A rental firm lends robots to small workshops that handle light parts or lay glue round housings. It needs a six-axis robot arm on its own stand, with a glue-dispensing tool fitted. Hirers are often beginners: arms get driven into the ends of their travel, cables get snagged, and units move to a new site every few weeks. The firm's fitter must be able to change any motor on site with hand tools, and set the joints to zero again without measuring instruments. If power fails, the arm must hold its load.

A machine builder will make it. Two fitters do all the assembly, and any tooling must pay for itself within 1,000 robots.

| Item | Target or limit |
|---|---|
| Volume | 300 a year |
| Cost to make, without cabinet | at most 12,000 dollars |
| Payload | 3 kg, centred up to 100 mm from the middle of the tool face |
| Reach, base axis to wrist centre | at least 800 mm, also over a bench 700 mm high |
| Speed | at least 330°/s at base, shoulder and elbow; 500°/s at the wrist axes |
| Turn of the base | at least 270° |
| Repeatability | ±0.1 mm |
| Arm's mass, without stand | at most 85 kg, for the firm's 100 kg hoist |
| Floor space of the stand | at most 900 × 800 mm, held by four M12 anchors |
| Full-speed run into an end of travel, first three axes | no link breaks; worn pieces are cheap to renew |
| Surroundings | workshop, dust and splashes, IP54 |
| Tool face | ISO 9409-1-31.5-4-M5 |
| Tool supply at the elbow | air at 6 bar; four wires, 24 V, 0.5 A |
| Existing cabinet | six 200 V servo drives, 1,700 W of motors in all; one power and one signal cable, each with a 42-contact size 10B plug |

The designer's answer:

**What the arm must hold**

I number the axes J1 (base) to J6 (tool). A shoulder offset of 155 mm, an upper arm of 360 mm, and a forearm of 365 mm set 90 mm off the elbow axis give 155 + 360 + √(90² + 365²) = 891 mm. A 260 mm upper arm would give 791 mm and miss the target.

The worst holding load is at J2 with the arm stretched out. The payload's lever is 0.95 m, so 3 × 9.81 × 0.95 = 28 N m. I estimate 80 N m more from the links, 108 N m in all. The links weigh more on J2 than the payload does, so their mass decides their material.

The other severe case is a beginner's crash at full speed.

**Choices that shape the arm**

| Question | Option | At the brief's limits | Result |
|---|---|---|---|
| Gears | planetary, 1′ of play | 0.00029 × 1,000 mm = 0.29 mm | loses to ±0.1 mm |
| | strain wave | practically no play | taken |
| J2 motor | in line with the reducer | blocks the bore; cables go outside and snag | loses |
| | beside it, on a belt | leaves a 38 mm cable bore | taken |
| J6 motor | in the forearm | its drive must cross J5, beside the cables | loses |
| | in the wrist | centre about 9 mm from J5's axis, so almost no moment | taken |
| Links | milled from solid | the upper arm needs a 26 kg block | loses on cost |
| | sand-cast aluminium | 5 to 6 mm walls round a core | taken |
| End stops | rubber blocks | 308 J at 1.3 J/cm³ needs 237 cm³ | no room |
| | crushable metal cups | 10 cm³ at J1 | taken |

Iron links with the same walls would weigh about 2.7 times as much, and J2 has only 12 N m to spare. The base carries no such penalty, so it is iron.

**Six drives within 1,700 W**

Output torque is motor torque × ratio × 0.7, less seal drag at J1 to J4, and never more than the reducer's own rating. J2 and J4 come to 125 and 12.6 N m, which I round down.

| Axis | Holding load, N m | Motor | Ratio | Rated, N m | Speed |
|---|---|---|---|---|---|
| J1 | none, axis vertical | 400 W | 100 | 80 | 375°/s |
| J2 | 108 | 600 W | 100 | 120 | 375°/s |
| J3 | about 44 | 400 W | 80 | 63 | 420°/s |
| J4 | 7 | 100 W | 64 | 11 | 600°/s |
| J5 | 7 | 100 W | 50 | 11 | 600°/s |
| J6 | 3 | 100 W | 50 | 7 | 750°/s |

A 400 W motor at J2 would give 80 N m, too little to hold the load for long. The fastest motor turns at 600/360 × 64.3 × 60 = 6,430 rpm, under its 6,500. J1 and J2 share one reducer type, belt, pulley set, motor plate and cable tube, which saves cost and spares.

A crossed roller bearing in each reducer carries the link. At rest J1's sees about 108 + 27.5 × 9.81 × 0.155 = 150 N m of tilt from arm and payload, and the turret's own offset adds to it; the supplier must confirm its rating. J4 and J5 get a second bearing, 80 × 100 and 45 × 58 mm.

**Surviving a beginner**

J1 to J3 end on cups of soft aluminium with a thin polyurethane buffer for slow touches. J1's cup is Ø20 × 31 mm with a 2.25 mm wall, and yields at π × 17.75 × 2.25 × 105 = 13.2 kN.

With the load at its furthest, J1 brings ½ × 14.4 × 6.54² = 308 J, from estimated inertias. Estimates for all three are:

- J1: 308 J against the cup's 320 J.
- J2: 221 J against 245 J.
- J3: 79 J against 104 J.

One M4 screw holds each cup. J2's cup has a 2 mm wall and yields at 11.9 kN; at 116 mm that makes 1,380 N m. The worst direction is across the diagonal of the floor anchors, 972 mm, where this torque alone pulls one of them with 1,380 / 0.972 = 1.4 kN. The arm's recoil at J2, about 1.5 kN and 760 mm up, adds up to 1.2 kN, against 8 kN for each anchor.

**Cables out of reach**

Three harnesses follow one another through the joints, in plastic tubes with rounded mouths. They part at plugs under the shoulder cover and the elbow cap. Clips grip them on both sides of J1 to J4, so the wires take the motion as twist: at J1, 152° over 440 mm, or 345°/m, and at J4, the worst, 150° over 350 mm, or 429°/m. The cable maker has to confirm that, or J4's free length must grow. At J5 a flat loop opens and closes round a Ø45 mm drum. Air and tool wires end on the elbow housing. The glue valve's hoses run on outside and can snag; they and the clips to hold them close aren't in the model yet.

**How the pieces are made**

| Pieces | Material | Process |
|---|---|---|
| Turret, upper arm, elbow housing, elbow cap, forearm | A356 | sand cast, milled |
| Base | cast iron | sand cast, milled |
| Stand | S235 | sawn tube and laser-cut plate, welded; top plate bolted |
| J1 deck | S235 | turned, drilled, milled |
| Zero block | S235 | milled |
| J4 shaft, trunnion, tool flange | C45 | turned, drilled, nickel plated |
| Stop block; J5 input shaft | 42CrMo4 | milled; turned |
| Crush cups | 1050-H14 | turned |
| Wrist body, J6 motor flange, cable cover, tool adapter and arm | 6061-T6 | milled |
| Round covers, J1 motor posts, J5 input cover | 6061-T6 | turned |
| J1 and J2 motor plates, plug cover | 5052-H32 | laser cut |
| J3 motor plate | S235 | laser cut |
| J4 and J5 motor plates, base panels, battery strap, guards, brackets | DC01 | laser cut, bent where needed |
| Two motor covers, belt cover, wrist cap | PC-ABS | injection moulded |
| Cable tubes; cable drum | acetal; PA12 | turned; powder printed |
| Gaskets | nitrile, foam | cut from sheet |
| Battery board | FR4 | etched circuit board |

Sand casting asks for 1.2° of draft and generally 2.5 mm of stock on machined faces. Its cores form closed hollows that a steel die couldn't release, and patterns suit 1,000 robots. Moulds go only to covers with hoods, up to 145 mm deep, with a 3 mm skin and 1° of draft. Motors, reducers, belts, bearings, connectors and the glue valve are bought.

**Building and mending it**

The J1 drive is built on its deck and lowered into the base as one unit. Turret, J2 drive, upper arm with its J3 drive, elbow, forearm and wrist follow. Then come the harnesses, covers, stand and tool.

J1's motor leaves downward through a 216 mm opening in the stand's top plate, into 267 mm of free height. J3's belt is reached through a 50 mm hand hole. At each zero a 3 mm key enters a slot in both neighbouring links, so no instrument is needed.

**Against the brief**

- Payload: met by rated torque; J2 uses 90% of its rating, by estimate.
- Reach: met, 891 mm. J2 stands 760 mm above the floor; with the tool face pointing down 120 mm above the bench, which leaves room for the needle, reach is 871 mm.
- Speed: met, 375°/s at the slowest main axis and 600°/s at the wrist.
- Base turn: met, 300°.
- Repeatability: to be tested.
- Mass: met, 75 kg. With the 46 kg stand it is too heavy for the hoist, so each move parts them at the foot bolts. Lifting points have still to be added to the arm.
- Floor space and anchors: met, 784 × 706 mm with four anchor holes.
- Tool face, tool supply and cabinet: met; the motors total 1,700 W.
- IP54: to be tested. Every outer cover has a gasket, but several joints, such as the J6 motor flange, seat metal on metal. These are to be set with flange sealant (so far only the J5 input cover is), renewed whenever they are opened.
- Holding without power: to be tested. Every motor has a spring brake. J2's must hold 108 / 100 = 1.1 N m and J3's 44 / 80 = 0.55 N m, to be checked against their data sheets.
- Mending by hand: missed at J2 and J3, though tools and access are met: their brakes leave with the motors, so the arm would drop on the fitter. Both joints need a removable lock that holds at least 108 and 44 N m while a motor or belt is out. Where it can grip, in whatever pose a dead motor leaves the arm, has to be worked out. The model below has neither this lock nor the changes named under Crash, and it can't be released until all of them are in. The belts of J1 to J4 run round the cables. J1's is the slowest to change, because the harness must first be drawn back through two joints.
- Crash: missed at J3's folded end, where the wrist or the belt cover can hit the turret before the cup has taken the energy. J3 must stop sooner there, by an angle to be worked out with the cup crushed; this costs some room to fold. All three cups fall short too. Those of J1 and J2 have only 12 and 24 J in hand, and the motors, still pushing at three times their rated torque while the cups crush, add 240 × 0.24 = 58 J and 360 × 0.18 = 65 J; J2's load adds up to 108 × 0.18 = 19 J more. At J3 the motor's peak and the load add (137 + 44) × 0.17 = 31 J to the 79 J, over the cup's 104 J. Soft bar would make it worse, so a cup from each lot is crushed as a test. Estimated casting stress reaches 196 MPa, where A356-T6 yields at 165 to 200, so small corners may set. J3's reducer is expected to pass its momentary limit, and those of J1 and J2 may; all three are checked after a crash, and a damaged one isn't cheap to renew. So all three joints need longer, softer cups, worked out with motor and load still pushing, to keep reducers and castings within their limits; this costs travel, of which J1 has 30° to spare.
- Cost and tooling: not costed. Sand castings, shared drives, laser-cut plates and only four moulds serve them. Before release, quotes must show at most 12,000 dollars a robot, and that patterns and moulds pay for themselves within 1,000.
- Assembly: not shown. At 300 a year, two fitters have at most 104 / 300 = 0.35 of one fitter's week for each robot, so a first build has to be timed.

One more weakness remains. With the elbow folded, some wrist poses can touch the turret inside the normal travel. No stop can prevent that, so the controller is set to keep the arm out.

design.py (build123d, millimetres) builds the pieces and their assembly, and ends with product, the parts list, where each made piece names the folder of its shop programs. Its other words: bodies: what moves as one, the first standing still; joins: how the copies of a body hold; joints: a tree, each at 0 in the pose drawn; stops: copies that meet at the end of a range; couples: gears, screws, belts and cables; order: each copy with the way it comes from, and how far; show: about six seconds of the product at work; stands: false if it is held, hung or bolted down; mounted: what a wall, door or bench holds; yearly: how many are made in a year; spec: the ratings, loads, sizes and flows of such a product; drives: what moves each axis; tools: tool points with their payload; harnesses: wires and cables with their ends, holds and runs, cut to length. Part 1 of 5:

FILE: design.py
import math
from functools import cache
from typing import NamedTuple

from build123d import *


# ---- Axes. J2, J3 and J5 count forward and down; at zero the upper arm is upright and the forearm level.
SHOULDER_X, SHOULDER_Z = 155, 380
UPPER_ARM, ELBOW_OFFSET, FOREARM, WRIST = 360, 90, 365, 110
POSE = {"J1": 3, "J2": 39.5, "J3": 25, "J4": -5, "J5": 25.5, "J6": -20}
TRAVEL = {"J1": (-150, 150), "J2": (-60, 150), "J3": (-110, 75), "J4": (-150, 150), "J5": (-120, 120), "J6": (-360, 360)}
OVERRUN = {"J1": 2, "J2": 2, "J3": 1}  # from the ends of the travel to the buffers
STOPS = {joint: (TRAVEL[joint][0] - more, TRAVEL[joint][1] + more) for joint, more in OVERRUN.items()}

# ---- Shop sizes
DRAFT, MOULD_DRAFT = 1.2, 1
STOCK = 2.5  # machining allowance on castings
FIT = 0.04  # clearance of a spigot in its H7 bore
MILLED_FIT = 0.12  # the same in bores over 100 mm, which are milled
BEARING_PRESS, SMALL_BEARING_PRESS = 0.02, 0.01  # of an outer ring in aluminium
LEAD = 0.5  # lead-in chamfer
FLOAT = 0.5  # left at a second shoulder, so that the first one always seats
DOWEL_TRAVEL = 1  # of the second dowel of the foot and of the deck in its slot
PITCH = {3: 0.5, 4: 0.7, 5: 0.8, 6: 1, 8: 1.25, 12: 1.75}
CLEAR = {3: 3.4, 4: 4.5, 5: 5.5, 6: 6.6, 8: 9, 12: 13.5}
HEAD = {3: 5.5, 4: 7, 5: 8.5, 6: 10, 8: 13, 12: 18}
HEX_KEY = {3: 2.5, 4: 3, 5: 4, 6: 5, 8: 6, 12: 10}
WASHER = {4: (4.3, 9, 0.8), 5: (5.3, 10, 1), 6: (6.4, 12, 1.6), 12: (13, 24, 2.5)}
LOCK_WASHER = {4: (4.1, 7.6, 0.9), 6: (6.1, 11.8, 1.6)}  # DIN 127 B, pressed flat
POST_FLATS = {3: 5.5, 5: 8, 6: 10}
BENT_T, BEND_R = 2, 2  # sheet of the guards and brackets, and the inner radius of their bends
PORT, PORT_PITCH = 12, 1  # M12 x 1 of the air unions and the tool socket
CLIP_NUT, UNION_NUT = (5, 8, 4.7), (PORT, 14, 3)  # thread, flats and height
RUBBER_T, RUBBER_GAP, FOAM_T, FOAM_GAP = 1, 0.8, 1.5, 1  # the covers' gaskets, free and squeezed
MARK_W = 3  # at an axis' zero a key of this width enters a slot in each of its two links

# ---- Stand
STAND_H, STAND_TOP, TOP_T, BOTTOM_T = 380, 330, 15, 8
PAD_SIZE, PAD_AT = (70, 150, 10), (357, 278)
ANCHOR_D, ANCHOR_Y = 14, 330  # each pad takes an M12 floor anchor
FLOOR_BEAM, FLOOR_BEAM_Y = (778, 100, 40, 3), 256
CROSS_BEAM, CROSS_BEAM_X = (630, 80, 40, 3), 163
LEG, LEG_WALL, LEG_AT, LEG_CAP_T, BEAM_CAP_T = 70, 4, 127, 12, 3
TOP_BOLT_AT = 143
SERVICE_OPENING = 216  # the bottom cover and the motor and belt of J1 come out through the top plate
CROSS_BEAM_Z = PAD_SIZE[2] + FLOOR_BEAM[2]
BOTTOM_Z = CROSS_BEAM_Z + CROSS_BEAM[2]
LEG_Z = BOTTOM_Z + BOTTOM_T
LEG_L = STAND_H - TOP_T - LEG_CAP_T - LEG_Z


class Reducer(NamedTuple):
    """Hollow strain wave unit: the flange seats on z = 0 and the output looks up."""

    size: int
    ratio: int
    flange: float
    flange_t: float
    flange_pcd: float
    flange_m: int
    body: float
    depth: float
    output: float
    output_z: float
    output_pcd: float
    output_m: int
    bore: float
    shaft: float
    input: float
    input_z: float
    input_pcd: float
    input_m: int


class Motor(NamedTuple):
    """AC servo motor with brake and encoder: the flange lies on z = 0 and the shaft looks up."""

    frame: float
    length: float
    flange_t: float
    pilot: float
    pcd: float
    m: int
    screws: int
    shaft: float
    shaft_l: float
    key: float


class Stage(NamedTuple):
    """3MGT belt stage: teeth of both pulleys and of the belt, its width, and the distance between the shafts."""

    driven: int
    driver: int
    teeth: int
    width: float
    centres: float


class Cup(NamedTuple):
    """Crush cup of an end stop, and the thickness of the polyurethane buffer on its rim."""

    d: float
    length: float
    wall: float
    buffer: float

    def height(self):
        return self.length + self.buffer


class ClipSize(NamedTuple):
    """Rubber-lined P-clip: the bundle that it grips, its screw and how far this stands from the bundle, its band and liner."""

    d: float
    m: int
    reach: float
    width: float = 12
    t: float = 0.8
    liner: float = 1.5


# ---- Stops
# At J1, J2 and J3 a thick-walled cup of pure aluminium is upset by a crash at a nearly even force. It is renewed with its buffer, and the reducer is checked.
# The thin buffer takes a slow touch.
CUP_D, CUP_L, CUP_WALL, CUP_FLOOR, CUP_SCREW_AT, CUP_BUFFER_T = 20, 31, 2.25, 2, 3, 2
CUPS = {"J1": Cup(CUP_D, CUP_L, CUP_WALL, CUP_BUFFER_T), "J2": Cup(20, 38, 2, 2), "J3": Cup(14, 18, 2.25, 1)}
CUP_R, CUP_Z, CUP_ANGLE, CUP_SEAT = 101.5, 243, 12, 14.5  # J1: a cup lies square to a ray, with its seat so far behind it
STOP_X, STOP_W, STOP_FOOT, STOP_POCKET, STOP_GRIP, J1_LUG_X = (89.5, 112.5), 58, 14, 10, 5, (89, 118)  # J1: a block let into the deck, and a lug in the turret's skirt
J2_STOP_R, J2_STOP_Y, J2_DOG_FACE, J2_DOG_Y, J2_DOG_END = 116, -96, 7, -80, 150  # J2: two dogs on the upper arm, and a cup for each on the turret
J2_STOP_SEAT, J2_STOP_PAD = 24, (36, 18)  # a cup's seat, and the pad under the drum's roof
J2_DOG_SILL, J2_DOG_SILL_Y = (78, 101, -52, 52), -106  # ties both dogs to the rim of the shoulder's hub
J3_STOP_R, J3_STOP_Y, J3_DOG_Y, J3_DOG, J3_DOG_ANGLES = 72, -76, -90, (22, 18), (91, -36)  # J3: two dogs on the elbow housing, and a lug with two cups on the upper arm
J3_DOG_PAD, J3_DOG_PAD_Y, J3_DOG_GUSSET = 50, -47, 20  # a pad inside the wall under the upper dog, and a gusset behind the lower one
J3_LUG_R, J3_LUG_Y, J3_LUG_FOOT_ANGLES = 84.5, -66.5, (90, 200)  # the lug's reach and top, and where its foot ends in the reducer's boss

# ---- Drives
SIZE_40 = Reducer(40, 50, 175, 14, 158, 6, 140, 40, 118, 30, 88, 6, 46, 55, 64, -48, 55, 4)
SIZE_25 = Reducer(25, 80, 115, 9, 102, 4, 90, 27.5, 76, 21, 57, 4, 29, 35, 42, -33.5, 35.5, 3)
SIZE_17 = Reducer(17, 50, 84, 7, 74, 3, 64, 28.5, 54, 20, 40, 3, 19, 24, 32, -35.5, 25.5, 3)
WRIST_RATIO = 50  # of the reducers of J5 and J6
MOTOR_600 = Motor(60, 160, 7, 50, 70, 5, 4, 14, 30, 5)
MOTOR_400 = MOTOR_600._replace(length=135)
MOTOR_100 = Motor(40, 97, 5, 30, 46, 4, 2, 8, 18, 3)
J5_MOTOR = MOTOR_100._replace(shaft_l=25)
INPUT_SEAL = 4  # section of the lip seals at both ends of a hollow input
MAIN_STAGE, J3_STAGE = Stage(72, 36, 92, 15, 54.3), Stage(54, 54, 184, 9, 195)
J4_STAGE, J5_STAGE = Stage(36, 28, 58, 9, 38.8), Stage(24, 24, 128, 6, 156)
BELT_PITCH, BELT_BACK, BELT_LAND, BELT_TOOTH = 3, 0.8, 0.38, 1.15
HUB = {14: (26, 7, 4), 8: (16, 5, 3)}  # by bore: a pulley's hub diameter and length, and its set screw
SOCKETS = {60: [(10, 36.5, -95), (-11, 36.5, -95)], 40: [(0, 29, -45), (0, 29, -58)]}  # mouths of a motor's power and encoder sockets
PILOT_DEPTH, LINK_WALL = 2.5, 12  # a link's recess on a reducer's output, and its wall there
BULKHEAD, MAIN_POST, MAIN_PLATE_T, MAIN_TIE_AT = 22, 47, 8, (13.5, 36)
MAIN_PLATE_R, MAIN_POST_ANGLES = 88.5, (-90, -30, 30, 90)
J1_POST_D, J2_RIB_D = 17, 24  # aluminium posts at J1 and cast ribs at J2 lead the motor's heat from its plate into base and turret
MAIN_MOTOR_Z = -BULKHEAD - MAIN_POST - MAIN_PLATE_T
SLOT_TRAVEL = 3  # to tension a belt
MAIN_TUBE, J3_TUBE, J4_TUBE = (44, 38, 108), (28, 23, 69), (18, 14, 76)  # seat, bore, length beyond the output face
TUBE_PRESS, TUBE_BARB, TUBE_COLLAR = 0.1, 0.3, 3

# ---- What holds the harnesses
CLIP_5, CLIP_7, CLIP_10, CLIP_12 = ClipSize(5, 5, 11.5), ClipSize(7, 5, 12), ClipSize(10, 5, 13), ClipSize(12, 5, 13.5)
WIDE_CLIP_12 = ClipSize(12, 6, 15, 15, 1, 1.8)
CLIP_GAP, CLIP_BEND = 0.2, 1.5  # between a clip's legs, and inside the upper one's bend
PLUG_CUTOUTS = {"Mini-Fit 2x4": (18.4, 10), "Micro-Fit 2x9": (28.3, 7.3), "DF11 32": (34.4, 5.4), "Micro-Fit 2x7": (22.3, 7.3), "Micro-Fit 2x8": (25.3, 7.3)}  # their panel housings latch in these
SHOULDER_PLUGS = {"J3 power": ("Mini-Fit 2x4", -44), "arm power": ("Micro-Fit 2x9", -17), "arm signal": ("DF11 32", 19)}  # housing and z
WRIST_PLUGS = {"wrist power": ("Micro-Fit 2x7", -7), "wrist signal": ("Micro-Fit 2x8", 7)}  # housing and y
SHOULDER_BRACKET_X, SHOULDER_BRACKET_W, SHOULDER_BRACKET_POST, SHOULDER_PLUG_Y, SHOULDER_AIR_Z, BRIDGE_X = 28, 114, 10, -145, 47, 92
ELBOW_BRACKET, ELBOW_BRACKET_POST, WRIST_PLUG_Z, J4_CLIP_AT = (50, 32), 50, 34, (-70, 28)
GUARD_Y, GUARD_W, GUARD_REACH, GUARD_NOTCH, GUARD_FOOT, GUARD_SCREWS = -139, 60, 82, (40, 34), 9.5, (56, 76)  # reach, notch and screws count from the pulley's axis
GUARD_SLOT = J3_TUBE[0] + 2
CLIP_PAD_D, CLIP_PAD_Y, ARM_CLIP_PITCH = 46, -147, 20

# ---- Base: z from the mounting face
FOOT, FOOT_T, FOOT_BOLTS, FOOT_DOWEL = 240, 20, 200, (74, -108)
COLUMN_R, COLUMN_TOP_R, COLUMN_WALL = 116, 112.4, 8
J1_SEAT_Z = 225
COLUMN_H = J1_SEAT_Z - BULKHEAD
DECK_D, DECK_SPIGOT, DECK_PCD, DECK_SCREW_ANGLES, DECK_DOWEL_ANGLES = 222, 188, 206, range(40, 360, 40), (100, 260)
STOP_Z = J1_SEAT_Z - STOP_POCKET
BOTTOM_OPENING, BOTTOM_RECESS, BOTTOM_RECESS_H, BOTTOM_PCD, PANEL_T = 184, 212, 8, 198, 3
BOX_X, BOX_W, BOX_TOP, BOX_OPENING, CONNECTOR_T = -197, 132, 132, (96, 90), 4
BOX_Z = (FOOT_T + BOX_TOP) / 2
PANEL_X, PANEL_Y, PANEL_W, BATTERY_WINDOW = -159.5, 63, 74, (56, 88)
BATTERY_Z, CELL_D, CELL_L, CELL_PAD, PAD_SQUEEZE = 62, 14.5, 50.5, (25, 12, 3), 1
CELL_X = (-CELL_D / 2, CELL_D / 2)
STRAP_T, STRAP_W, STRAP_SPAN, STRAP_HOLES = 0.8, 14, 30, 44
STRAP_ARM, STRAP_TAB = (9, 52), 10
STRAP_H = CELL_D + CELL_PAD[2] - PAD_SQUEEZE
BOARD, BOARD_Z, BOARD_HOLES, BOARD_POST = (52, 26, 1.6), 103, 44, 6
PORT_Y, AIR_PORT, USER_PORT = -62.5, (-174, 104), (-172, 62)
HOOD_Y, HOOD_HOLES, HOOD_CUTOUT, BULKHEAD_H, HOOD_H = 26, (32, 83), (35, 66), 29, 56  # heavy-duty housings, size 10B
ZERO_BLOCK, ZERO_BLOCK_X, ZERO_BLOCK_Z, ZERO_BLOCK_EDGE = (30, 30, 25), 111.5, 128, 4
EARTH_X, EARTH_Z, EARTH_LUG_T = 118, 12, 0.8
EARTH_BOSS, EARTH_BOSS_X, EARTH_BOSS_Z = (36, 22), -180, 38  # on the floor of the box

# ---- Turret: z from the mounting face
DRUM_R, DRUM_WALL, DRUM_Z, DRUM_TOP = 122.5, 6, 147, 338
GATE_PAD_X, GATE_PAD_H = -127, 22  # where the runner is milled off
LID_X, LID_D, LID_T, LID_PCD, LID_OPENING, LID_ANGLES = -11, 131, 7, 116, 102, (75, 158, 202, 285)
BARREL_R, BARREL_ROOM_R, BARREL_NEAR, BARREL_FAR = 98.5, 93, -102, 44
J2_SEAT_Y, J2_RECESS, J2_MOTOR_ANGLE = -77, 178, 120
J2_COVER_PCD, J2_COVER_ANGLES, J2_COVER_T, J2_HOOD_H, SHELL = 180, (-135, -60, 60, 135), 8, 122, 3
J2_HOOD = [(-28, -90, 20), (14, -90, 24), (92, -40, 30), (92, 38, 22), (-20, 38, 18)]  # round the motor and the loop of the harness
TURRET_SEAT_Z = J1_SEAT_Z + SIZE_40.output_z

# ---- Upper arm: x from J2 toward J3
ARM_OUTER, ARM_INNER, ARM_PARTING, ARM_WALL, COVER_Y, COVER_T = -160, -112, -116, 6, -161, 6
ARM_ROOT, ARM_TIP, SHOULDER_R, ELBOW_R = 78, 51, 99, 52.5
SHOULDER_COVER, SHOULDER_PCD, SHOULDER_OPENING = 196, 152, 136
ELBOW_COVER, ELBOW_PCD, ELBOW_OPENING = 102, 80, 68
GATE_FLAT = 1 - SHOULDER_R  # where the runner is milled off
ARM_SEAT_Y = J2_SEAT_Y - SIZE_40.output_z
J3_SEAT_Y = -92
J3_MOTOR_X = UPPER_ARM - J3_STAGE.centres
J3_PAD_Y, J3_PAD_X, J3_PAD, J3_PLATE, J3_SLOTS, J3_CABLE_X, J3_PULLEY_HOLE = -110, 159, (108, 104), (62, 90, 6), (36, 76), 122, 58
J3_PLINTH_H, J3_HOOD, J3_HOOD_X, J3_HOOD_H, J3_COVER_HOLES = 13, (92, 74), 156, 145, (94, 90)
J3_FLANGE_ROOM = SIZE_25.flange + 3
HAND_HOLE_D, HAND_HOLE_X = 50, (J3_MOTOR_X + UPPER_ARM) / 2  # reaches the cable clips and the belt

# ---- Elbow: x along the forearm from J3, z from the J4 line
HOUSING_R, HOUSING_WALL, HOUSING_REAR, HOUSING_NOSE = 64, 6, -52, 116
BLOCK_Y, BLOCK_X, BLOCK_Z, HOUSING_HUB_R, HOUSING_FAR = 59, 72, -73, 54, 61
HUB_STOCK = 4  # the casting lies on this face for its first cuts
HOUSING_SEAT_Y = J3_SEAT_Y + SIZE_25.output_z
BOSS_X, BOSS_Y, BOSS_Z, BOSS_R = (-20, 74), 24, 68, 8
CAP_END, CAP_WALL, CAP_FLUTE_R, CAP_GRIP = -132, 4, 6.5, 7
CAP_SCREWS, CAP_FLUTE_ANGLES = [(-51, 3), (51, 3), (-32, -63.5), (32, -63.5)], (180, 0, -90, -90)  # each at the foot of a flute
ELBOW_EARTH_AT, REAR_BOSS_D, REAR_BOSS_L, BLOCK_BLEND = (32, 40), 14, 16, 40
CAP_ROWS = [(HOUSING_REAR + STOCK, 7, 56.5, 59, -72, 26), (CAP_END, 8, 40, 46, -54, 24)]  # x, crown's centre and radius, lobe's half width, bottom and corner
J4_SEAT_X, J4_POST_X, J4_POST, J4_POST_PCD, J4_RECESS, SMALL_PLATE_T = 78, 67, 40, 76, 96, 4
J4_MOTOR_X = J4_POST_X - J4_POST - SMALL_PLATE_T
J4_OUTPUT_X = J4_SEAT_X + SIZE_17.output_z
J4_BEARING, J5_BEARING = (80, 100, 10), (45, 58, 7)
OUTLET_X, OUTLET_Y = (4, -24), 62.5  # air and signals for the tool
J4_RING, J4_FLOOR, J4_SPIGOT, FOREARM_PCD = 104, 6, 54, 66

# ---- Forearm: x from J3
FOREARM_ROOT, FOREARM_R, FOREARM_Y, FOREARM_WALL, CROTCH_X, FORK_GAP = 127, 43, 52, 5, 255, 72
CABLE_COVER_T, BELT_COVER_T, COVER_SKIN, COVER_EDGE = 6, 13, 2.5, 5
COVER_LUGS = [(x, z) for x in (251, 318) for z in (-34.5, 34.5)]
COVER_SCREWS = [(135, -33), (135, 33), *COVER_LUGS]
BELT_HOOD_W, BELT_HOOD_H, BELT_HOOD_LOW, BELT_HOOD_EDGE = 38, 31, 24.5, 8
J5_BODY, J5_LENGTH, J5_BODY_PCD, J5_OUTPUT, J5_OUTPUT_Y, J5_OUTPUT_PCD, J5_OUTPUT_SEAL = 62, 26.5, 56, 40, 27, 23, (40, 46, 3)  # flat strain wave unit of size 17
J5_CAM_BORE, J5_CAM_PCD, J5_CAM_Z, J5_CAM_T = 15, 21, 6.5, 4  # its wave generator's hub, with z from the cheek
J5_SEAT_Y, J5_FLANGE, J5_PCD, J5_COVER_T, J5_COVER_HUB = 43, 74, 68, 4, 24  # the input cover, which carries the unit
J5_TIP_BEARING, J5_INPUT_BEARING, J5_INPUT_SEAL, J5_SHAFT_FLANGE, J5_KEY, J5_KEY_L, J5_END_PLAY = (5, 11, 5), (8, 16, 5), (8, 14, 4), (27, 2.5), 2, 8, 0.1
J5_FACE_Z = J5_OUTPUT_Y - J5_SEAT_Y
J5_BACK_Z = J5_FACE_Z + J5_LENGTH
J5_TIP_Z, J5_BEARING_Z, J5_SEAL_Z, J5_BELT_Z, J5_SHAFT_END = -6, 11.5, 16.5, 25.5, 30
J5_MOTOR_X, J5_PLATE, J5_SLOTS, J5_WALL_Y = FOREARM - J5_STAGE.centres, (44, 70), (26, 58), 35
CHEEK_Y, CHEEK_BORE, CHEEK_CLIP_AT, LOOP_X = -45, 54, (272, -14), 285  # the cable loop lies between the cheek and the cover, from LOOP_X on
TRUNNION_Y, TRUNNION_SEAT_Y, TRUNNION_PCD, TRUNNION_BORE = -FORK_GAP / 2 - J5_BEARING[2], -32.5, 38.5, 32
TRUNNION_COLLAR = 48  # centres in the wrist body, and faces the inner ring to keep the J5 bearing in its cheek
COIL_D, COIL_H, COIL_WALL, COIL_BORE = 45, 10.5, 2, 29.5  # the cable drum of J5
COIL_ANGLES, COIL_ENTRY_R, COIL_ENTRY_ARC, COIL_TIE_ARCS = (140, 402), 15, 78, (-20, 58)  # its wall, and the tighter arc on which this leads the cable inside
FORK_FACE_X = 295  # from here on the cheeks are milled inside
ACCESS_D = 12  # for the driver that reaches the forearm's screws

# ---- Wrist: x from J5 toward the flange
WRIST_W, WRIST_H, WRIST_CORNER, WRIST_REAR, WRIST_FRONT, J6_SEAT_X = 68, 70, 12, -34, 40, 52
PLUG_BOX_W, PLUG_BOX_Z, PLUG_WINDOW, PLUG_WINDOW_X, PLUG_COVER_T = 44, -56, (44, 26), -2, 2
WRIST_ROOM = (-26.5, 21, -31, 23, 8.5)  # y, y, z, z and corner
WRIST_POCKET_Y, WRIST_RELIEF_Y, WRIST_DATUM = 23.5, 29, 12
WRIST_ASIDE = (TRUNNION_SEAT_Y + FORK_GAP / 2) / 2  # the wrist enters the fork midway between the trunnion and the far cheek
WRIST_CAP, WRIST_CAP_Z, WRIST_CAP_END = 58, -4, -82
NOSE_D, NOSE_L, NOSE_PCD, J6_OUTPUT, J6_OUTPUT_PCD, J6_HUB_Z = 69, 45, 61, 53, 46.5, -8
FLANGE_D, FLANGE_T, FLANGE_BASE_T, FLANGE_GRIP, FLANGE_SPIGOT = 54, 12, 4, 2.5, 30
FLANGE_REGISTER, FLANGE_RECESS, FLANGE_PCD, FLANGE_PIN = 40, 20, 31.5, 5  # ISO 9409-1-31.5-4-M5

# ---- Tool: x from the flange
ADAPTER_D, ADAPTER_T, TONGUE_L, TONGUE_HOLES_Z = 50, 8, 49, 41
TOOL_ROOT, TOOL_SLANT, TOOL_ARM = (11, 27), 40, (90, 28, 38)
VALVE, VALVE_AT, NEEDLE_L = (26, 22, 55), 9, 42

X, Y, Z = Vector(1, 0, 0), Vector(0, 1, 0), Vector(0, 0, 1)


# ======== Planes and frames
def front(x, y=0, z=0):
    """A plane that looks along +x; its sketch is drawn in y and z."""
    return Plane((x, y, z), Y, X)


def side(y, x=0, z=0):
    """A plane that looks along -y; its sketch is drawn in x and z."""
    return Plane((x, y, z), X, -Y)


def far_side(y, x=0, z=0):
    return Plane((x, y, z), X, Y)


def level(z, x=0, y=0):
    return Plane((x, y, z), X, Z)


def polar(radius, aside, angle):
    """The point that lies so far out along a ray, and so far to its left."""
    c, s = math.cos(math.radians(angle)), math.sin(math.radians(angle))
    return radius * c - aside * s, radius * s + aside * c


def cup_seat(hand):
    """Where a crush cup stands on the stop block."""
    (x, y), (u, v) = polar(CUP_R, -CUP_SEAT, CUP_ANGLE), polar(0, 1, CUP_ANGLE)
    return Plane((x, hand * y, CUP_Z), hand * Z, (u, hand * v, 0))


def j3_lug_face(hand, angle):
    """Where a crush cup stands, for the dog that comes to rest on this ray from J3."""
    (x, z), (u, w) = polar(J3_STOP_R, hand * CUPS["J3"].height(), angle), polar(0, -hand, angle)
    return Plane((UPPER_ARM + x, J3_STOP_Y, z), Y, (u, 0, w))


J3_RAYS = [(hand, angle - 90 - stop) for hand, angle, stop in zip((1, -1), J3_DOG_ANGLES, STOPS["J3"])]

AT_BASE = Pos(0, 0, STAND_H)
AT_CONNECTORS, AT_PANEL = AT_BASE * Pos(-RUBBER_GAP, 0, 0), AT_BASE * Pos(0, RUBBER_GAP, 0)
AT_TURRET = AT_BASE * Rot(0, 0, POSE["J1"])
AT_ARM = AT_TURRET * Pos(SHOULDER_X, 0, SHOULDER_Z) * Rot(0, POSE["J2"] - 90, 0)
AT_ELBOW = AT_ARM * Pos(UPPER_ARM, 0, 0) * Rot(0, 90 + POSE["J3"], 0) * Pos(0, 0, ELBOW_OFFSET)
AT_FOREARM = AT_ELBOW * Rot(POSE["J4"], 0, 0)
AT_WRIST = AT_FOREARM * Pos(FOREARM, 0, 0) * Rot(0, POSE["J5"], 0)
AT_TOOL = AT_WRIST * Pos(WRIST, 0, 0) * Rot(POSE["J6"], 0, 0)
SLANT = Pos(TOOL_ROOT[0], 0, TOOL_ROOT[1]) * Rot(0, -TOOL_SLANT, 0)
AT_VALVE = AT_TOOL * SLANT * Pos(TOOL_ARM[0], 0, VALVE_AT)

# Each drive's frame lies on its reducer's seat, with z toward the output and x toward the motor.
J2_IN_TURRET = side(J2_SEAT_Y, SHOULDER_X, SHOULDER_Z).location * Rot(0, 0, J2_MOTOR_ANGLE)
AT_J1 = AT_BASE * Pos(0, 0, J1_SEAT_Z)
AT_J2 = AT_TURRET * J2_IN_TURRET
AT_J3 = AT_ARM * Plane((UPPER_ARM, J3_SEAT_Y, 0), -X, Y).location
AT_J4 = AT_ELBOW * Plane((J4_SEAT_X, 0, 0), -Z, X).location
AT_J5 = AT_FOREARM * Plane((FOREARM, J5_SEAT_Y, 0), -X, Y).location  # z toward the belt
AT_J6 = AT_WRIST * front(J6_SEAT_X).location
MAIN_MOTOR = Pos(MAIN_STAGE.centres, 0, MAIN_MOTOR_Z)
GUARD_PLACES = Pos(UPPER_ARM, 0, 0), Pos(J3_MOTOR_X, 0, 0) * Rot(0, 180, 0)
AT_MOTOR = {
    "J1": AT_J1 * MAIN_MOTOR,
    "J2": AT_J2 * MAIN_MOTOR,
    "J3": AT_ARM * side(J3_PAD_Y + J3_PLATE[2], J3_MOTOR_X).location * Rot(0, 0, 90),
    "J4": AT_ELBOW * front(J4_MOTOR_X, 0, -J4_STAGE.centres).location * Rot(0, 0, 90),
    "J5": AT_J5 * Pos(J5_STAGE.centres, 0, FOREARM_Y - J5_SEAT_Y) * Rot(0, 0, -90),
    "J6": AT_WRIST * front(WRIST_FRONT).location * Rot(0, 0, 180),
}


# ======== Holes
class Holes(NamedTuple):
    """Like holes in one face. The plane lies on their mouths (on the floor of a spot face) and looks out of the piece."""

    kind: str  # plain, tapped, reamed, sunk (countersunk for a screw of size d) or spot
    plane: Plane
    points: list
    d: float
    depth: float
    blind: bool = False
    pitch: float = 0

    def places(self, lift=0):
        return [self.plane.location * Pos(u, v, lift) for u, v in self.points]

    def clearance(self, t, kind="plain"):
        """The holes for these screws in a piece of thickness t that lies on this face."""
        return Holes(kind, self.plane.offset(t), self.points, self.d if kind == "sunk" else CLEAR[self.d], t)

    def spot(self, d, depth):
        return Holes("spot", self.plane, self.points, d, depth)

    def first(self):
        return self._replace(points=self.points[:1])

    def from_behind(self):
        plane = Plane(self.plane.offset(-self.depth).origin, self.plane.x_dir, -self.plane.z_dir)
        return self._replace(plane=plane, points=[(u, -v) for u, v in self.points])


def tapped(plane, points, m, depth, blind=False, pitch=None):
    return Holes("tapped", plane, points, m, depth, blind, pitch or PITCH[m])


def on_circle(pcd, angles):
    return [polar(pcd / 2, 0, a) for a in angles]


def ring(pcd, count, start=0):
    return on_circle(pcd, [start + 360 * k / count for k in range(count)])


def corners(w, h, u=0, v=0):
    return [(u + a * w / 2, v + b * h / 2) for a, b in ((1, 1), (-1, 1), (-1, -1), (1, -1))]


def flipped(plane):
    return Plane(plane.origin, plane.x_dir, -plane.z_dir)


def flange_threads(unit, plane, depth, start=0, blind=False):
    return tapped(plane, ring(unit.flange_pcd, 12, start), unit.flange_m, depth, blind)


def output_threads(unit, plane=None):
    return tapped(plane or level(unit.output_z), ring(unit.output_pcd, 12), unit.output_m, 2.2 * unit.output_m)


def input_threads(unit):
    return tapped(flipped(level(unit.input_z)), ring(unit.input_pcd, 6), unit.input_m, 5)


def motor_threads(motor, plane, depth, start=45):
    return tapped(plane, ring(motor.pcd, motor.screws, start), motor.m, depth)


def cup_threads(*planes, aside=0):
    return [tapped(plane, [(aside, 0)], 4, 7.5, True) for plane in planes]


CENTRE = [(0, 0)]
ANCHOR_HOLE = Holes("plain", level(PAD_SIZE[2], 0, ANCHOR_Y - PAD_AT[1]), CENTRE, ANCHOR_D, PAD_SIZE[2])
LEG_CAP_THREAD = tapped(level(LEG_CAP_T), [(TOP_BOLT_AT - LEG_AT,) * 2], 12, LEG_CAP_T)
TOP_BOLT_THREADS = tapped(level(-TOP_T), corners(2 * TOP_BOLT_AT, 2 * TOP_BOLT_AT), 12, LEG_CAP_T)
TOP_BOLT_HOLES = TOP_BOLT_THREADS.clearance(TOP_T)
FOOT_THREADS = tapped(level(0), corners(FOOT_BOLTS, FOOT_BOLTS), 12, TOP_T)
STAND_DOWELS = Holes("reamed", level(0), [FOOT_DOWEL, (-FOOT_DOWEL[0], -FOOT_DOWEL[1])], 8, TOP_T)

FOOT_HOLES = FOOT_THREADS.clearance(FOOT_T - 1)
FOOT_SPOTS = FOOT_HOLES.spot(25, 3)
FOOT_DOWELS = STAND_DOWELS._replace(plane=level(FOOT_T), depth=FOOT_T).from_behind()
BOTTOM_THREADS = tapped(flipped(level(BOTTOM_RECESS_H)), ring(BOTTOM_PCD, 6, 30), 4, 7.5, True)
DECK_THREADS = tapped(level(COLUMN_H), on_circle(DECK_PCD, DECK_SCREW_ANGLES), 6, 15, True)
COLUMN_DOWELS = Holes("reamed", level(COLUMN_H), on_circle(DECK_PCD, DECK_DOWEL_ANGLES), 8, 12, True)
DECK_DOWELS = Holes("reamed", flipped(level(COLUMN_H)), COLUMN_DOWELS.points, COLUMN_DOWELS.d, COLUMN_DOWELS.depth + FLOAT, True)
BOX_REAR = Plane((BOX_X, 0, BOX_Z), Y, -X)
BOX_THREADS = tapped(BOX_REAR, corners(114, 90), 4, 7.5, True)
PANEL_FACE = Plane((PANEL_X, PANEL_Y, BOX_Z), -X, Y)
PANEL_THREADS = tapped(PANEL_FACE, corners(44, 102), 4, 9, True)
AIR_THREAD = tapped(side(PORT_Y), [AIR_PORT], PORT, 6.5, pitch=PORT_PITCH)
USER_HOLE = Holes("plain", side(PORT_Y), [USER_PORT], 16, 6.5)
USER_THREADS = tapped(side(PORT_Y), corners(19, 19, *USER_PORT), 3, 6.5)
ZERO_BLOCK_THREADS = tapped(front(ZERO_BLOCK_X, 0, ZERO_BLOCK_Z), ring(12, 2), 4, 7)
ZERO_BLOCK_HOLES = ZERO_BLOCK_THREADS._replace(plane=level(0)).clearance(19)
ZERO_BLOCK_SPOTS = ZERO_BLOCK_HOLES.spot(8, ZERO_BLOCK[2] - ZERO_BLOCK_HOLES.depth)
EARTH_THREAD = tapped(front(EARTH_X, 0, EARTH_Z), CENTRE, 6, 8.5, True)
STOP_THREADS = tapped(level(STOP_Z, 98), ring(40, 2, 90), 8, BULKHEAD - STOP_POCKET)
STOP_HOLES = STOP_THREADS.clearance(STOP_GRIP)
STOP_SPOTS = STOP_HOLES.spot(14, STOP_FOOT - STOP_GRIP)
CUP_THREADS = cup_threads(cup_seat(1), cup_seat(-1), aside=CUP_SCREW_AT)  # one above the other, so that they don't meet
CUP_HOLE = CUP_THREADS[0]._replace(plane=level(0)).clearance(CUP_FLOOR)
CUP_CENTRE_HOLE = CUP_HOLE._replace(points=CENTRE)
HOOD_THREADS = tapped(BOX_REAR.offset(CONNECTOR_T), [*corners(*HOOD_HOLES, -HOOD_Y), *corners(*HOOD_HOLES, HOOD_Y)], 4, CONNECTOR_T)
INNER_EARTH_THREAD = tapped(flipped(front(EARTH_BOSS_X, 0, EARTH_BOSS_Z)), ring(18, 2), 4, 8, True)
STRAP_THREADS = tapped(side(PANEL_Y, PANEL_X, BATTERY_Z), ring(STRAP_HOLES, 2), 3, PANEL_T)
BOARD_THREADS = tapped(side(PANEL_Y, PANEL_X, BOARD_Z), ring(BOARD_HOLES, 2), 3, PANEL_T)
J1_THREADS = flange_threads(SIZE_40, level(J1_SEAT_Z), BULKHEAD)
MAIN_POST_THREADS = tapped(flipped(level(-BULKHEAD)), on_circle(SIZE_40.flange_pcd, MAIN_POST_ANGLES), 6, 9)
BASE_TIE_THREAD = MAIN_POST_THREADS._replace(points=on_circle(SIZE_40.flange_pcd, [150]))
MAIN_MOTOR_THREADS = motor_threads(MOTOR_400, flipped(level(MAIN_MOTOR_Z, MAIN_STAGE.centres)), MAIN_PLATE_T)
MAIN_TIE_THREAD = tapped(flipped(level(MAIN_MOTOR_Z, *MAIN_TIE_AT)), CENTRE, 5, MAIN_PLATE_T)

TURRET_THREADS = output_threads(SIZE_40, level(TURRET_SEAT_Z))
TURRET_TIE_THREAD = tapped(level(TURRET_SEAT_Z + LINK_WALL), on_circle(SIZE_40.output_pcd - 4, [-15]), 5, LINK_WALL)
TURRET_HOLES = TURRET_THREADS.clearance(LINK_WALL)
TURRET_SPOTS = [TURRET_HOLES.spot(14, 3), TURRET_TIE_THREAD.spot(12, 3), TURRET_HOLES._replace(points=CENTRE).spot(50, 3)]
LID_THREADS = tapped(level(DRUM_TOP, LID_X), on_circle(LID_PCD, LID_ANGLES), 4, 10)
J2_THREADS = flange_threads(SIZE_40, Plane(J2_IN_TURRET), 14, blind=True)
J2_RIB_THREADS = tapped(flipped(Plane(J2_IN_TURRET).offset(-BULKHEAD - MAIN_POST)), MAIN_POST_THREADS.points, 6, 12, True)
J2_RIB_SPOTS = J2_RIB_THREADS.spot(J2_RIB_D + 2, 4)
J2_COVER_FACE = flipped(Plane(J2_IN_TURRET).offset(J2_SEAT_Y - BARREL_FAR))
J2_COVER_THREADS = tapped(J2_COVER_FACE, on_circle(J2_COVER_PCD, J2_COVER_ANGLES), 4, 10, True)
J2_CUP_SEAT = J2_DOG_FACE + CUPS["J2"].height()
J2_CUP_THREADS = cup_threads(level(SHOULDER_Z - J2_CUP_SEAT, SHOULDER_X - J2_STOP_R, J2_STOP_Y), front(SHOULDER_X - J2_CUP_SEAT, J2_STOP_Y, SHOULDER_Z - J2_STOP_R))
J2_CUP_SPOTS = [thread.spot(J2_STOP_SEAT + 2, 5) for thread in J2_CUP_THREADS]

ARM_THREADS = output_threads(SIZE_40, side(ARM_SEAT_Y))
SHOULDER_TIE_THREAD = tapped(side(ARM_SEAT_Y - LINK_WALL), on_circle(SIZE_40.output_pcd + 4, [165]), 5, 7.5, True)
SHOULDER_POST_THREADS = SHOULDER_TIE_THREAD._replace(points=[(49, -31), (49, 31)])
SHOULDER_POST_TOPS = SHOULDER_POST_THREADS._replace(plane=SHOULDER_POST_THREADS.plane.offset(SHOULDER_BRACKET_POST))
SHOULDER_THREADS = tapped(side(COVER_Y), ring(SHOULDER_PCD, 6, 30), 4, 11)
ELBOW_THREADS = tapped(side(COVER_Y, UPPER_ARM), ring(ELBOW_PCD, 4), 4, 8)
J3_THREADS = flange_threads(SIZE_25, far_side(J3_SEAT_Y, UPPER_ARM), 12.5, blind=True)
J3_PLATE_THREADS = tapped(far_side(J3_PAD_Y, J3_MOTOR_X), corners(*J3_SLOTS), 5, 8)
J3_MOTOR_THREADS = motor_threads(MOTOR_400, J3_PLATE_THREADS.plane.offset(J3_PLATE[2]), J3_PLATE[2])
J3_COVER_THREADS = tapped(far_side(J3_PAD_Y, J3_PAD_X), corners(*J3_COVER_HOLES), 4, 8)
J3_CABLE_HOLE = Holes("plain", far_side(J3_PAD_Y, J3_CABLE_X), CENTRE, 18, 8)
ARM_CLIP_THREADS = tapped(far_side(CLIP_PAD_Y, HAND_HOLE_X, CLIP_10.reach), ring(ARM_CLIP_PITCH, 2), 5, 8.5, True)
GUARD_THREADS = tapped(far_side(ARM_INNER - ARM_WALL), [(-x, GUARD_W / 2 + 9) for x in GUARD_SCREWS], 3, BENT_T)
ARM_GUARD_THREADS = GUARD_THREADS._replace(points=[(at.X, -at.Z) for guard in GUARD_PLACES for place in GUARD_THREADS.places() for at in [(guard * place).position]])
GUARD_HOLES = ARM_GUARD_THREADS.clearance(ARM_WALL, "sunk")
HAND_HOLE = far_side(ARM_INNER, HAND_HOLE_X)
J3_CUP_THREADS = cup_threads(*[j3_lug_face(*ray) for ray in J3_RAYS])

HOUSING_THREADS = output_threads(SIZE_25, far_side(HOUSING_SEAT_Y, 0, -ELBOW_OFFSET))
HOUSING_HOLES = HOUSING_THREADS.clearance(LINK_WALL)
HOUSING_SPOTS = [HOUSING_HOLES.spot(10, 3), HOUSING_HOLES._replace(points=CENTRE).spot(38, 3)]
FAR_COVER_THREADS = tapped(far_side(HOUSING_FAR, 0, -ELBOW_OFFSET), ring(ELBOW_PCD, 4), 4, 9)
J4_THREADS = flange_threads(SIZE_17, front(J4_SEAT_X), J4_SEAT_X - J4_POST_X + 2, 15)
J4_POST_THREADS = tapped(Plane((J4_POST_X, 0, 0), Z, -X), ring(J4_POST_PCD, 3), 5, J4_SEAT_X - J4_POST_X)
J4_MOTOR_THREADS = motor_threads(MOTOR_100, Plane((J4_MOTOR_X, 0, -J4_STAGE.centres), Z, -X), SMALL_PLATE_T, -45)
ELBOW_TIE_THREADS = tapped(Plane((J4_MOTOR_X, 0, 0), Z, -X), [(-32, 27), (-6, -33)], 5, SMALL_PLATE_T)
ELBOW_POST_THREADS = ELBOW_TIE_THREADS._replace(points=[(30, -18), (30, 18)])

ELBOW_POST_TOPS = ELBOW_POST_THREADS._replace(plane=ELBOW_POST_THREADS.plane.offset(ELBOW_BRACKET_POST))
J4_CLIP_THREAD = tapped(side(ELBOW_BRACKET[0] / 2 + BEND_R), [J4_CLIP_AT], 5, BENT_T)  # in a nut behind the bracket's leg
CAP_THREADS = tapped(Plane((HOUSING_REAR, 0, 0), -Y, -X), CAP_SCREWS, 4, 10, True)
CAP_RIM = CAP_THREADS.plane.offset(FOAM_GAP)
CAP_HOLES = CAP_THREADS._replace(plane=CAP_RIM).clearance(CAP_GRIP)
CAP_SPOTS = CAP_HOLES.spot(8, 2)
ELBOW_EARTH_THREAD = CAP_THREADS._replace(points=[ELBOW_EARTH_AT])
BOSS_THREADS = tapped(level(BOSS_Z), [(x, y) for x in BOSS_X for y in (-BOSS_Y, BOSS_Y)], 6, 8, True)
OUTLET_THREADS = tapped(far_side(OUTLET_Y), [(x, 0) for x in OUTLET_X], PORT, 5, pitch=PORT_PITCH)
J4_SHAFT_THREADS = output_threads(SIZE_17, front(J4_OUTPUT_X))
FOREARM_THREADS = tapped(front(FOREARM_ROOT), ring(FOREARM_PCD, 4, 45), 6, 10, True)
SHAFT_DOWEL = Holes("reamed", front(FOREARM_ROOT), on_circle(FOREARM_PCD, [90]), 5, 7, True)
FOREARM_DOWEL = SHAFT_DOWEL._replace(plane=Plane((FOREARM_ROOT, 0, 0), -Y, -X), depth=6)
ROOT_CABLE_HOLE = Holes("plain", flipped(front(FOREARM_ROOT)), CENTRE, 24, LINK_WALL + 2)
ACCESS_HOLES = Holes("plain", front(CROTCH_X), FOREARM_THREADS.points, ACCESS_D, 6)
CABLE_COVER_THREADS = tapped(side(-FOREARM_Y), COVER_SCREWS, 3, 7, True)
BELT_COVER_THREADS = tapped(far_side(FOREARM_Y), COVER_SCREWS, 3, 8, True)
J5_THREADS = tapped(far_side(J5_SEAT_Y, FOREARM), ring(J5_PCD, 8), 3, J5_SEAT_Y - FORK_GAP / 2)
J5_COVER_HOLES = J5_THREADS._replace(plane=level(0)).clearance(J5_BACK_Z + J5_COVER_T)
J5_BODY_THREADS = tapped(level(J5_BACK_Z), ring(J5_BODY_PCD, 8, 22.5), 3, 7)
J5_CAM_THREADS = tapped(level(J5_CAM_Z), ring(J5_CAM_PCD, 4, 45), 3, J5_CAM_T)
J5_PLATE_THREADS = tapped(far_side(FOREARM_Y, J5_MOTOR_X), corners(*J5_SLOTS), 4, 9, True)
J5_MOTOR_THREADS = motor_threads(J5_MOTOR, side(FOREARM_Y, J5_MOTOR_X), SMALL_PLATE_T)
ROOT_TIE_THREAD = tapped(side(J5_WALL_Y + 1), [(148, CLIP_7.reach)], 5, 9)
CHEEK_FACE = far_side(-FORK_GAP / 2, FOREARM)
CHEEK_CLIP_THREAD = tapped(side(CHEEK_Y), [CHEEK_CLIP_AT], 5, -CHEEK_Y - FORK_GAP / 2)
FOREARM_EARTH_THREAD = tapped(side(CHEEK_Y), [(CHEEK_CLIP_AT[0], -CHEEK_CLIP_AT[1])], 4, CHEEK_CLIP_THREAD.depth)

WRIST_THREADS = tapped(side(J5_OUTPUT_Y), ring(J5_OUTPUT_PCD, 8), 3, 6)
WRIST_HOLES = WRIST_THREADS.clearance(J5_OUTPUT_Y - WRIST_POCKET_Y)
TRUNNION_THREADS = tapped(side(TRUNNION_SEAT_Y), ring(TRUNNION_PCD, 4, 45), 3, WRIST_ROOM[0] - TRUNNION_SEAT_Y)
TRUNNION_HOLES = TRUNNION_THREADS.clearance(TRUNNION_SEAT_Y - TRUNNION_Y)
J6_FLANGE_THREADS = tapped(front(WRIST_FRONT), [(-24, 28), (24, 28), (-9, -46), (9, -46)], 4, 10, True)
J6_FLANGE_HOLES = J6_FLANGE_THREADS.clearance(7.5)
WRIST_DOWELS = Holes("reamed", front(WRIST_FRONT), [(27, -15), (0, 29)], 5, 7, True)
J6_FLANGE_DOWELS = WRIST_DOWELS._replace(plane=front(J6_SEAT_X), depth=J6_SEAT_X - WRIST_FRONT, blind=False)
WRIST_DATUM_HOLE = Holes("reamed", WRIST_HOLES.plane, CENTRE, WRIST_DATUM, WRIST_HOLES.depth)
WRIST_CAP_THREADS = tapped(Plane((WRIST_REAR, 0, 0), -Y, -X), [(-16, 30), (16, 30), (-9, -46), (9, -46)], 3, 7, True)
PLUG_COVER_THREADS = tapped(flipped(level(PLUG_BOX_Z, (WRIST_REAR + WRIST_FRONT) / 2)), corners(64, 34), 3, 7, True)
J6_MOTOR_THREADS = motor_threads(MOTOR_100, flipped(front(WRIST_FRONT)), J6_SEAT_X - WRIST_FRONT, -45)
NOSE_THREADS = tapped(front(J6_SEAT_X), ring(NOSE_PCD, 6), 3, J6_SEAT_X - WRIST_FRONT)
KEY_HOLE = Holes("plain", flipped(level(PLUG_BOX_Z, J6_SEAT_X + J6_HUB_Z + HUB[8][1] / 2)), CENTRE, 4.2, 42)  # reaches the wave generator's set screw
KEY_THREAD = tapped(KEY_HOLE.plane, CENTRE, 5, 8, True)
J6_OUTPUT_THREADS = tapped(front(-FLANGE_T), ring(J6_OUTPUT_PCD, 6), 3, 7)
J6_OUTPUT_HOLES = J6_OUTPUT_THREADS.clearance(FLANGE_GRIP)
J6_OUTPUT_SPOTS = J6_OUTPUT_HOLES.spot(6, FLANGE_BASE_T - FLANGE_GRIP)  # the sunk heads leave 6.5 mm of the register free
TOOL_THREADS = tapped(front(0), ring(FLANGE_PCD, 4, 45), 5, 8, True)
TOOL_DOWEL = Holes("reamed", front(0), on_circle(FLANGE_PCD, [90]), FLANGE_PIN, 7, True)
ADAPTER_DOWEL = TOOL_DOWEL._replace(plane=front(ADAPTER_T), depth=ADAPTER_T, blind=False)
TONGUE_THREADS = tapped(flipped(front(ADAPTER_T, 0, TONGUE_HOLES_Z)), ring(14, 2), 4, 11, True)
VALVE_THREADS = tapped(Plane(SLANT * front(TOOL_ARM[0], 0, VALVE_AT + 21).location), ring(11, 2), 4, 10, True)


# ======== Zero marks
class Mark(NamedTuple):
    """A slot behind a plane, between two radii of a ray from the plane's origin."""

    plane: Plane
    angle: float
    radii: tuple
    depth: float

    def ends(self):
        return [polar(radius, 0, self.angle) for radius in self.radii]


def rim_mark(plane, angle, radius, depth):
    """A half-round groove down a rim."""
    return Mark(plane, angle, (radius + MARK_W, radius), depth)


BLOCK_MARK = rim_mark(level(ZERO_BLOCK[2]), 90, ZERO_BLOCK[1] / 2, 14)
SKIRT_MARK = Mark(flipped(level(DRUM_Z)), 0, (DRUM_R + 3, DRUM_R - DRUM_WALL - 3), 3)
BARREL_MARK = Mark(side(BARREL_NEAR, SHOULDER_X, SHOULDER_Z), 180, (BARREL_R + 2, BARREL_R - 6), 3)
SHOULDER_MARK = Mark(far_side(BARREL_NEAR - 3), -90, (SHOULDER_R + 3, SHOULDER_R - 6), 3)
J3_MARK_ANGLE = 6  # from the arm's line to the middle of the upper dog
ARM_TIP_MARK = rim_mark(J3_THREADS.plane, J3_MARK_ANGLE, SIZE_25.flange / 2 - 0.5, 4)
DOG_MARK = Mark(side(J3_DOG_Y, 0, -ELBOW_OFFSET), 90 - J3_MARK_ANGLE, (J3_STOP_R - 13, J3_STOP_R - 5), 2)
NOSE_MARK = Mark(front(HOUSING_NOSE), 0, (HOUSING_R, J4_RING / 2 + 2), 2)
RING_MARK = rim_mark(front(FOREARM_ROOT), 0, J4_RING / 2, FOREARM_ROOT - HOUSING_NOSE)
FORK_MARK = Mark(front(FOREARM + FOREARM_R + 1), 0, (FORK_GAP / 2 - 3, FORK_GAP / 2 + 6), 2)
J6_FLANGE_MARKS = [rim_mark(front(J6_SEAT_X), angle, size / 2 + 0.5, J6_SEAT_X - WRIST_FRONT + 0.5) for angle, size in ((0, WRIST_W), (90, WRIST_H))]  # of J5 and of J6
TOOL_MARK = rim_mark(front(FLANGE_BASE_T - FLANGE_T), 90, FLANGE_D / 2, 2)


# ======== Features
def outline(points):
    """A sketch through (u, v) or (u, v, corner radius)."""
    with BuildSketch() as sketch:
        Polygon(*[p[:2] for p in points], align=None)
        for u, v, radius in (p for p in points if len(p) == 3):
            fillet(sketch.vertices().sort_by_distance((u, v, 0))[0], radius)
    face = sketch.face()
    return face if face.normal_at().Z > 0 else -face


def turned(profile, plane=Plane.XY):
    """A solid of revolution about the plane's normal, through (radius, height) or (radius, height, corner radius)."""
    section = Plane(plane.origin, plane.x_dir, -plane.y_dir) * outline(profile)
    with BuildPart() as part:
        revolve(section, Axis(plane.origin, plane.z_dir))
    return part.part


def prism(sketch, plane, height, taper=0, edge=0):
    """A sketch raised from a plane, with draft and with its top edge rounded."""
    placed = plane * sketch
    with BuildPart() as part:
        extrude(placed, height, taper=taper)
        if edge:
            fillet(part.faces().sort_by(Axis(plane.origin, plane.z_dir * height))[-1].outer_wire().edges(), edge)
    return part.part


def drafted(sketch, half_width, edge=0):
    """A sketch in x and z, drawn to both sides of the parting y = 0."""
    half = prism(sketch, side(0), half_width, DRAFT, edge)
    with BuildPart() as part:
        add(half)
        mirror(about=Plane.XZ)
    return part.part


def blended(body, other, radius):
    """Two bodies of a casting, with a fillet where they meet."""
    with BuildPart() as part:
        add(body)
        add(other)
        fillet(part.edges(Select.NEW), radius)
    return part.part


def panel(w, h, radius, u=0, v=0):
    return outline([(*p, radius) if radius else p for p in corners(w, h, u, v)])


def span(u0, u1, v0, v1, radius=0):
    return panel(u1 - u0, v1 - v0, radius, (u0 + u1) / 2, (v0 + v1) / 2)


def disc(d, plane, height):
    return Solid.make_cylinder(d / 2, abs(height), plane if height > 0 else flipped(plane))


def seat(plane, d, depth):
    """A bore behind the plane, with its lead-in."""
    return turned([(0, 0), (d / 2 + LEAD, 0), (d / 2, -LEAD), (d / 2, -depth), (0, -depth)], plane)


def cut(*tools):
    for tool in tools:
        add(tool, mode=Mode.SUBTRACT)


def drill(*patterns):
    for holes in patterns:
        r, depth = holes.d / 2, holes.depth
        if holes.kind == "spot":
            profile = [(r, 0), (r, depth)]
        elif holes.kind == "sunk":
            head, bore = 1.12 * holes.d, CLEAR[holes.d] / 2
            profile = [(head, 0), (bore, bore - head), (bore, -depth)]
        elif holes.blind:
            core, run_out = (r - holes.pitch / 2, 2.5 * holes.pitch) if holes.pitch else (r - 0.1, 0.8)
            profile = [(r, 0), (r, -depth), (core, -depth), (core, -depth - run_out)]
        else:
            profile = [(r, 0), (r, -depth)]
        tool = turned([(0, 0), *profile, (0, profile[-1][1])])
        add([place * tool for place in holes.places()], mode=Mode.SUBTRACT)


def dowel_slot(dowels):
    """The first of two dowels locates in a reamed hole; the second only clocks, in this slot that points at the first."""
    (u0, v0), (u, v) = dowels.points
    with BuildSketch() as slot:
        with Locations((u, v)):
            SlotCenterToCenter(DOWEL_TRAVEL, dowels.d, rotation=math.degrees(math.atan2(v - v0, u - u0)))
    return slot.face()


def engrave(*marks):
    for mark in marks:
        inner, outer = sorted(mark.radii)
        with BuildSketch() as slot:
            with Locations(polar((inner + outer) / 2, 0, mark.angle)):
                SlotCenterToCenter(outer - inner, MARK_W, rotation=mark.angle)
        cut(prism(slot.face(), mark.plane.offset(-mark.depth), mark.depth))


def bent(plane, legs, turns):
    """Sheet with square bends. The first leg lies on the plane; each further one begins at u = 0, where its bend ends. A turn of 1 folds it up."""
    t, r = BENT_T, BEND_R
    with BuildPart() as part:
        add(prism(legs[0], plane, t))
        for before, leg, turn in zip(legs, legs[1:], turns):
            end, edge = plane.location * Pos(before.bounding_box().max.X, 0, 0), leg.edges().sort_by(Axis.X)[0].bounding_box()
            hinge = Axis((0, 0, t + r if turn > 0 else -r), -turn * Y).located(end)
            revolve(end * (front(0) * span(edge.min.Y, edge.max.Y, 0, t)), hinge, 90)
            plane = Plane(end * (Pos(t + r, 0, t + r) if turn > 0 else Pos(r, 0, -r)) * Rot(0, -90 * turn, 0))
            add(prism(leg, plane, t))
    return part.part


def tab(length, v0, v1, corner=3):
    """The last leg of a bent piece."""
    return outline([(0, v0), (length, v0, corner), (length, v1, corner), (0, v1)])


def output_seat(unit, tube, plane):
    """A link's pilot on a reducer's output, the relief for the input shaft and the cable tube's seat. The plane looks at the reducer."""
    cut(seat(plane.offset(PILOT_DEPTH), unit.output + FIT, PILOT_DEPTH), disc(unit.shaft + 3, plane, -2), seat(plane.offset(-2), tube[0], LINK_WALL + 2))


# ======== Stand
def box_tube(length, w, h, wall, plane):
    with BuildPart() as tube:
        with BuildSketch(plane):
            RectangleRounded(w, h, 2 * wall)
            RectangleRounded(w - 2 * wall, h - 2 * wall, wall, mode=Mode.SUBTRACT)
        extrude(amount=length / 2, both=True)
    return tube.part


def make_floor_beam():
    return box_tube(*FLOOR_BEAM, front(0))


def make_cross_beam():
    return box_tube(*CROSS_BEAM, front(0))


def make_leg():
    return box_tube(LEG_L, LEG, LEG, LEG_WALL, level(0))


def plate(sketch, plane, t, *holes):
    with BuildPart() as part:
        add(prism(sketch, plane, t))
        drill(*holes)
    return part.part


def make_foot_pad():
    return plate(panel(*PAD_SIZE[:2], 3), level(0), PAD_SIZE[2], ANCHOR_HOLE)


def make_beam_cap():
    return plate(panel(*FLOOR_BEAM[1:3], 2 * FLOOR_BEAM[3]), front(0), BEAM_CAP_T)


def make_cross_beam_cap():
    return plate(panel(*CROSS_BEAM[1:3], 2 * CROSS_BEAM[3]), far_side(0), BEAM_CAP_T)


def make_bottom_plate():
    vents = Holes("plain", level(BOTTOM_T), corners(2 * LEG_AT - 36, 2 * LEG_AT), 10, BOTTOM_T)  # the legs' vents
    return plate(panel(STAND_TOP + 8, STAND_TOP + 8, 5), level(0), BOTTOM_T, vents)


def make_leg_cap():
    return plate(panel(LEG, LEG, 2 * LEG_WALL), level(0), LEG_CAP_T, LEG_CAP_THREAD)


def make_top_plate():
    opening = Holes("plain", level(0), CENTRE, SERVICE_OPENING, TOP_T)
    return plate(panel(STAND_TOP, STAND_TOP, 4), level(-TOP_T), TOP_T, opening, TOP_BOLT_HOLES, FOOT_THREADS, STAND_DOWELS)


# ======== Base
@cache
def base_outer():
    """As cast, parted at the top of the foot."""
    top = COLUMN_H + STOCK
    column = turned([(0, FOOT_T), (COLUMN_R + 3.5, FOOT_T), (COLUMN_R, FOOT_T + 2, 4), (COLUMN_TOP_R, top), (0, top)])
    box = prism(span(BOX_X - 5, -80, -BOX_W / 2, BOX_W / 2), level(FOOT_T), BOX_TOP - FOOT_T, DRAFT, 2)
    with BuildPart() as part:
        add(prism(panel(FOOT, FOOT, 14), flipped(level(FOOT_T)), FOOT_T + STOCK, DRAFT))
        add(blended(column, box, 5))
    return part.part


@cache
def base_room():
    top, neck = COLUMN_H + STOCK, DECK_SPIGOT / 2 - STOCK
    with BuildPart() as part:
        add(turned([(0, -STOCK), (BOTTOM_OPENING / 2, -STOCK), (BOTTOM_OPENING / 2, FOOT_T), (COLUMN_R - COLUMN_WALL, FOOT_T, 5),
                    (COLUMN_TOP_R - COLUMN_WALL + 0.6, COLUMN_H - 32, 6), (neck, COLUMN_H - 19), (neck, top), (0, top)]))
        add(prism(panel(BOX_W - 20, BOX_TOP - FOOT_T - 18, 6), front(BOX_X + 11, 0, BOX_Z), 110))
        add(prism(panel(*BOX_OPENING, 6), front(BOX_X - 6, 0, BOX_Z), 20))
        add(prism(panel(*BATTERY_WINDOW, 7), PANEL_FACE.offset(-10), 16))
        cut(prism(panel(*EARTH_BOSS, 6), front(EARTH_BOSS_X - 2, 0, EARTH_BOSS_Z - 4), 15))
    return part.part
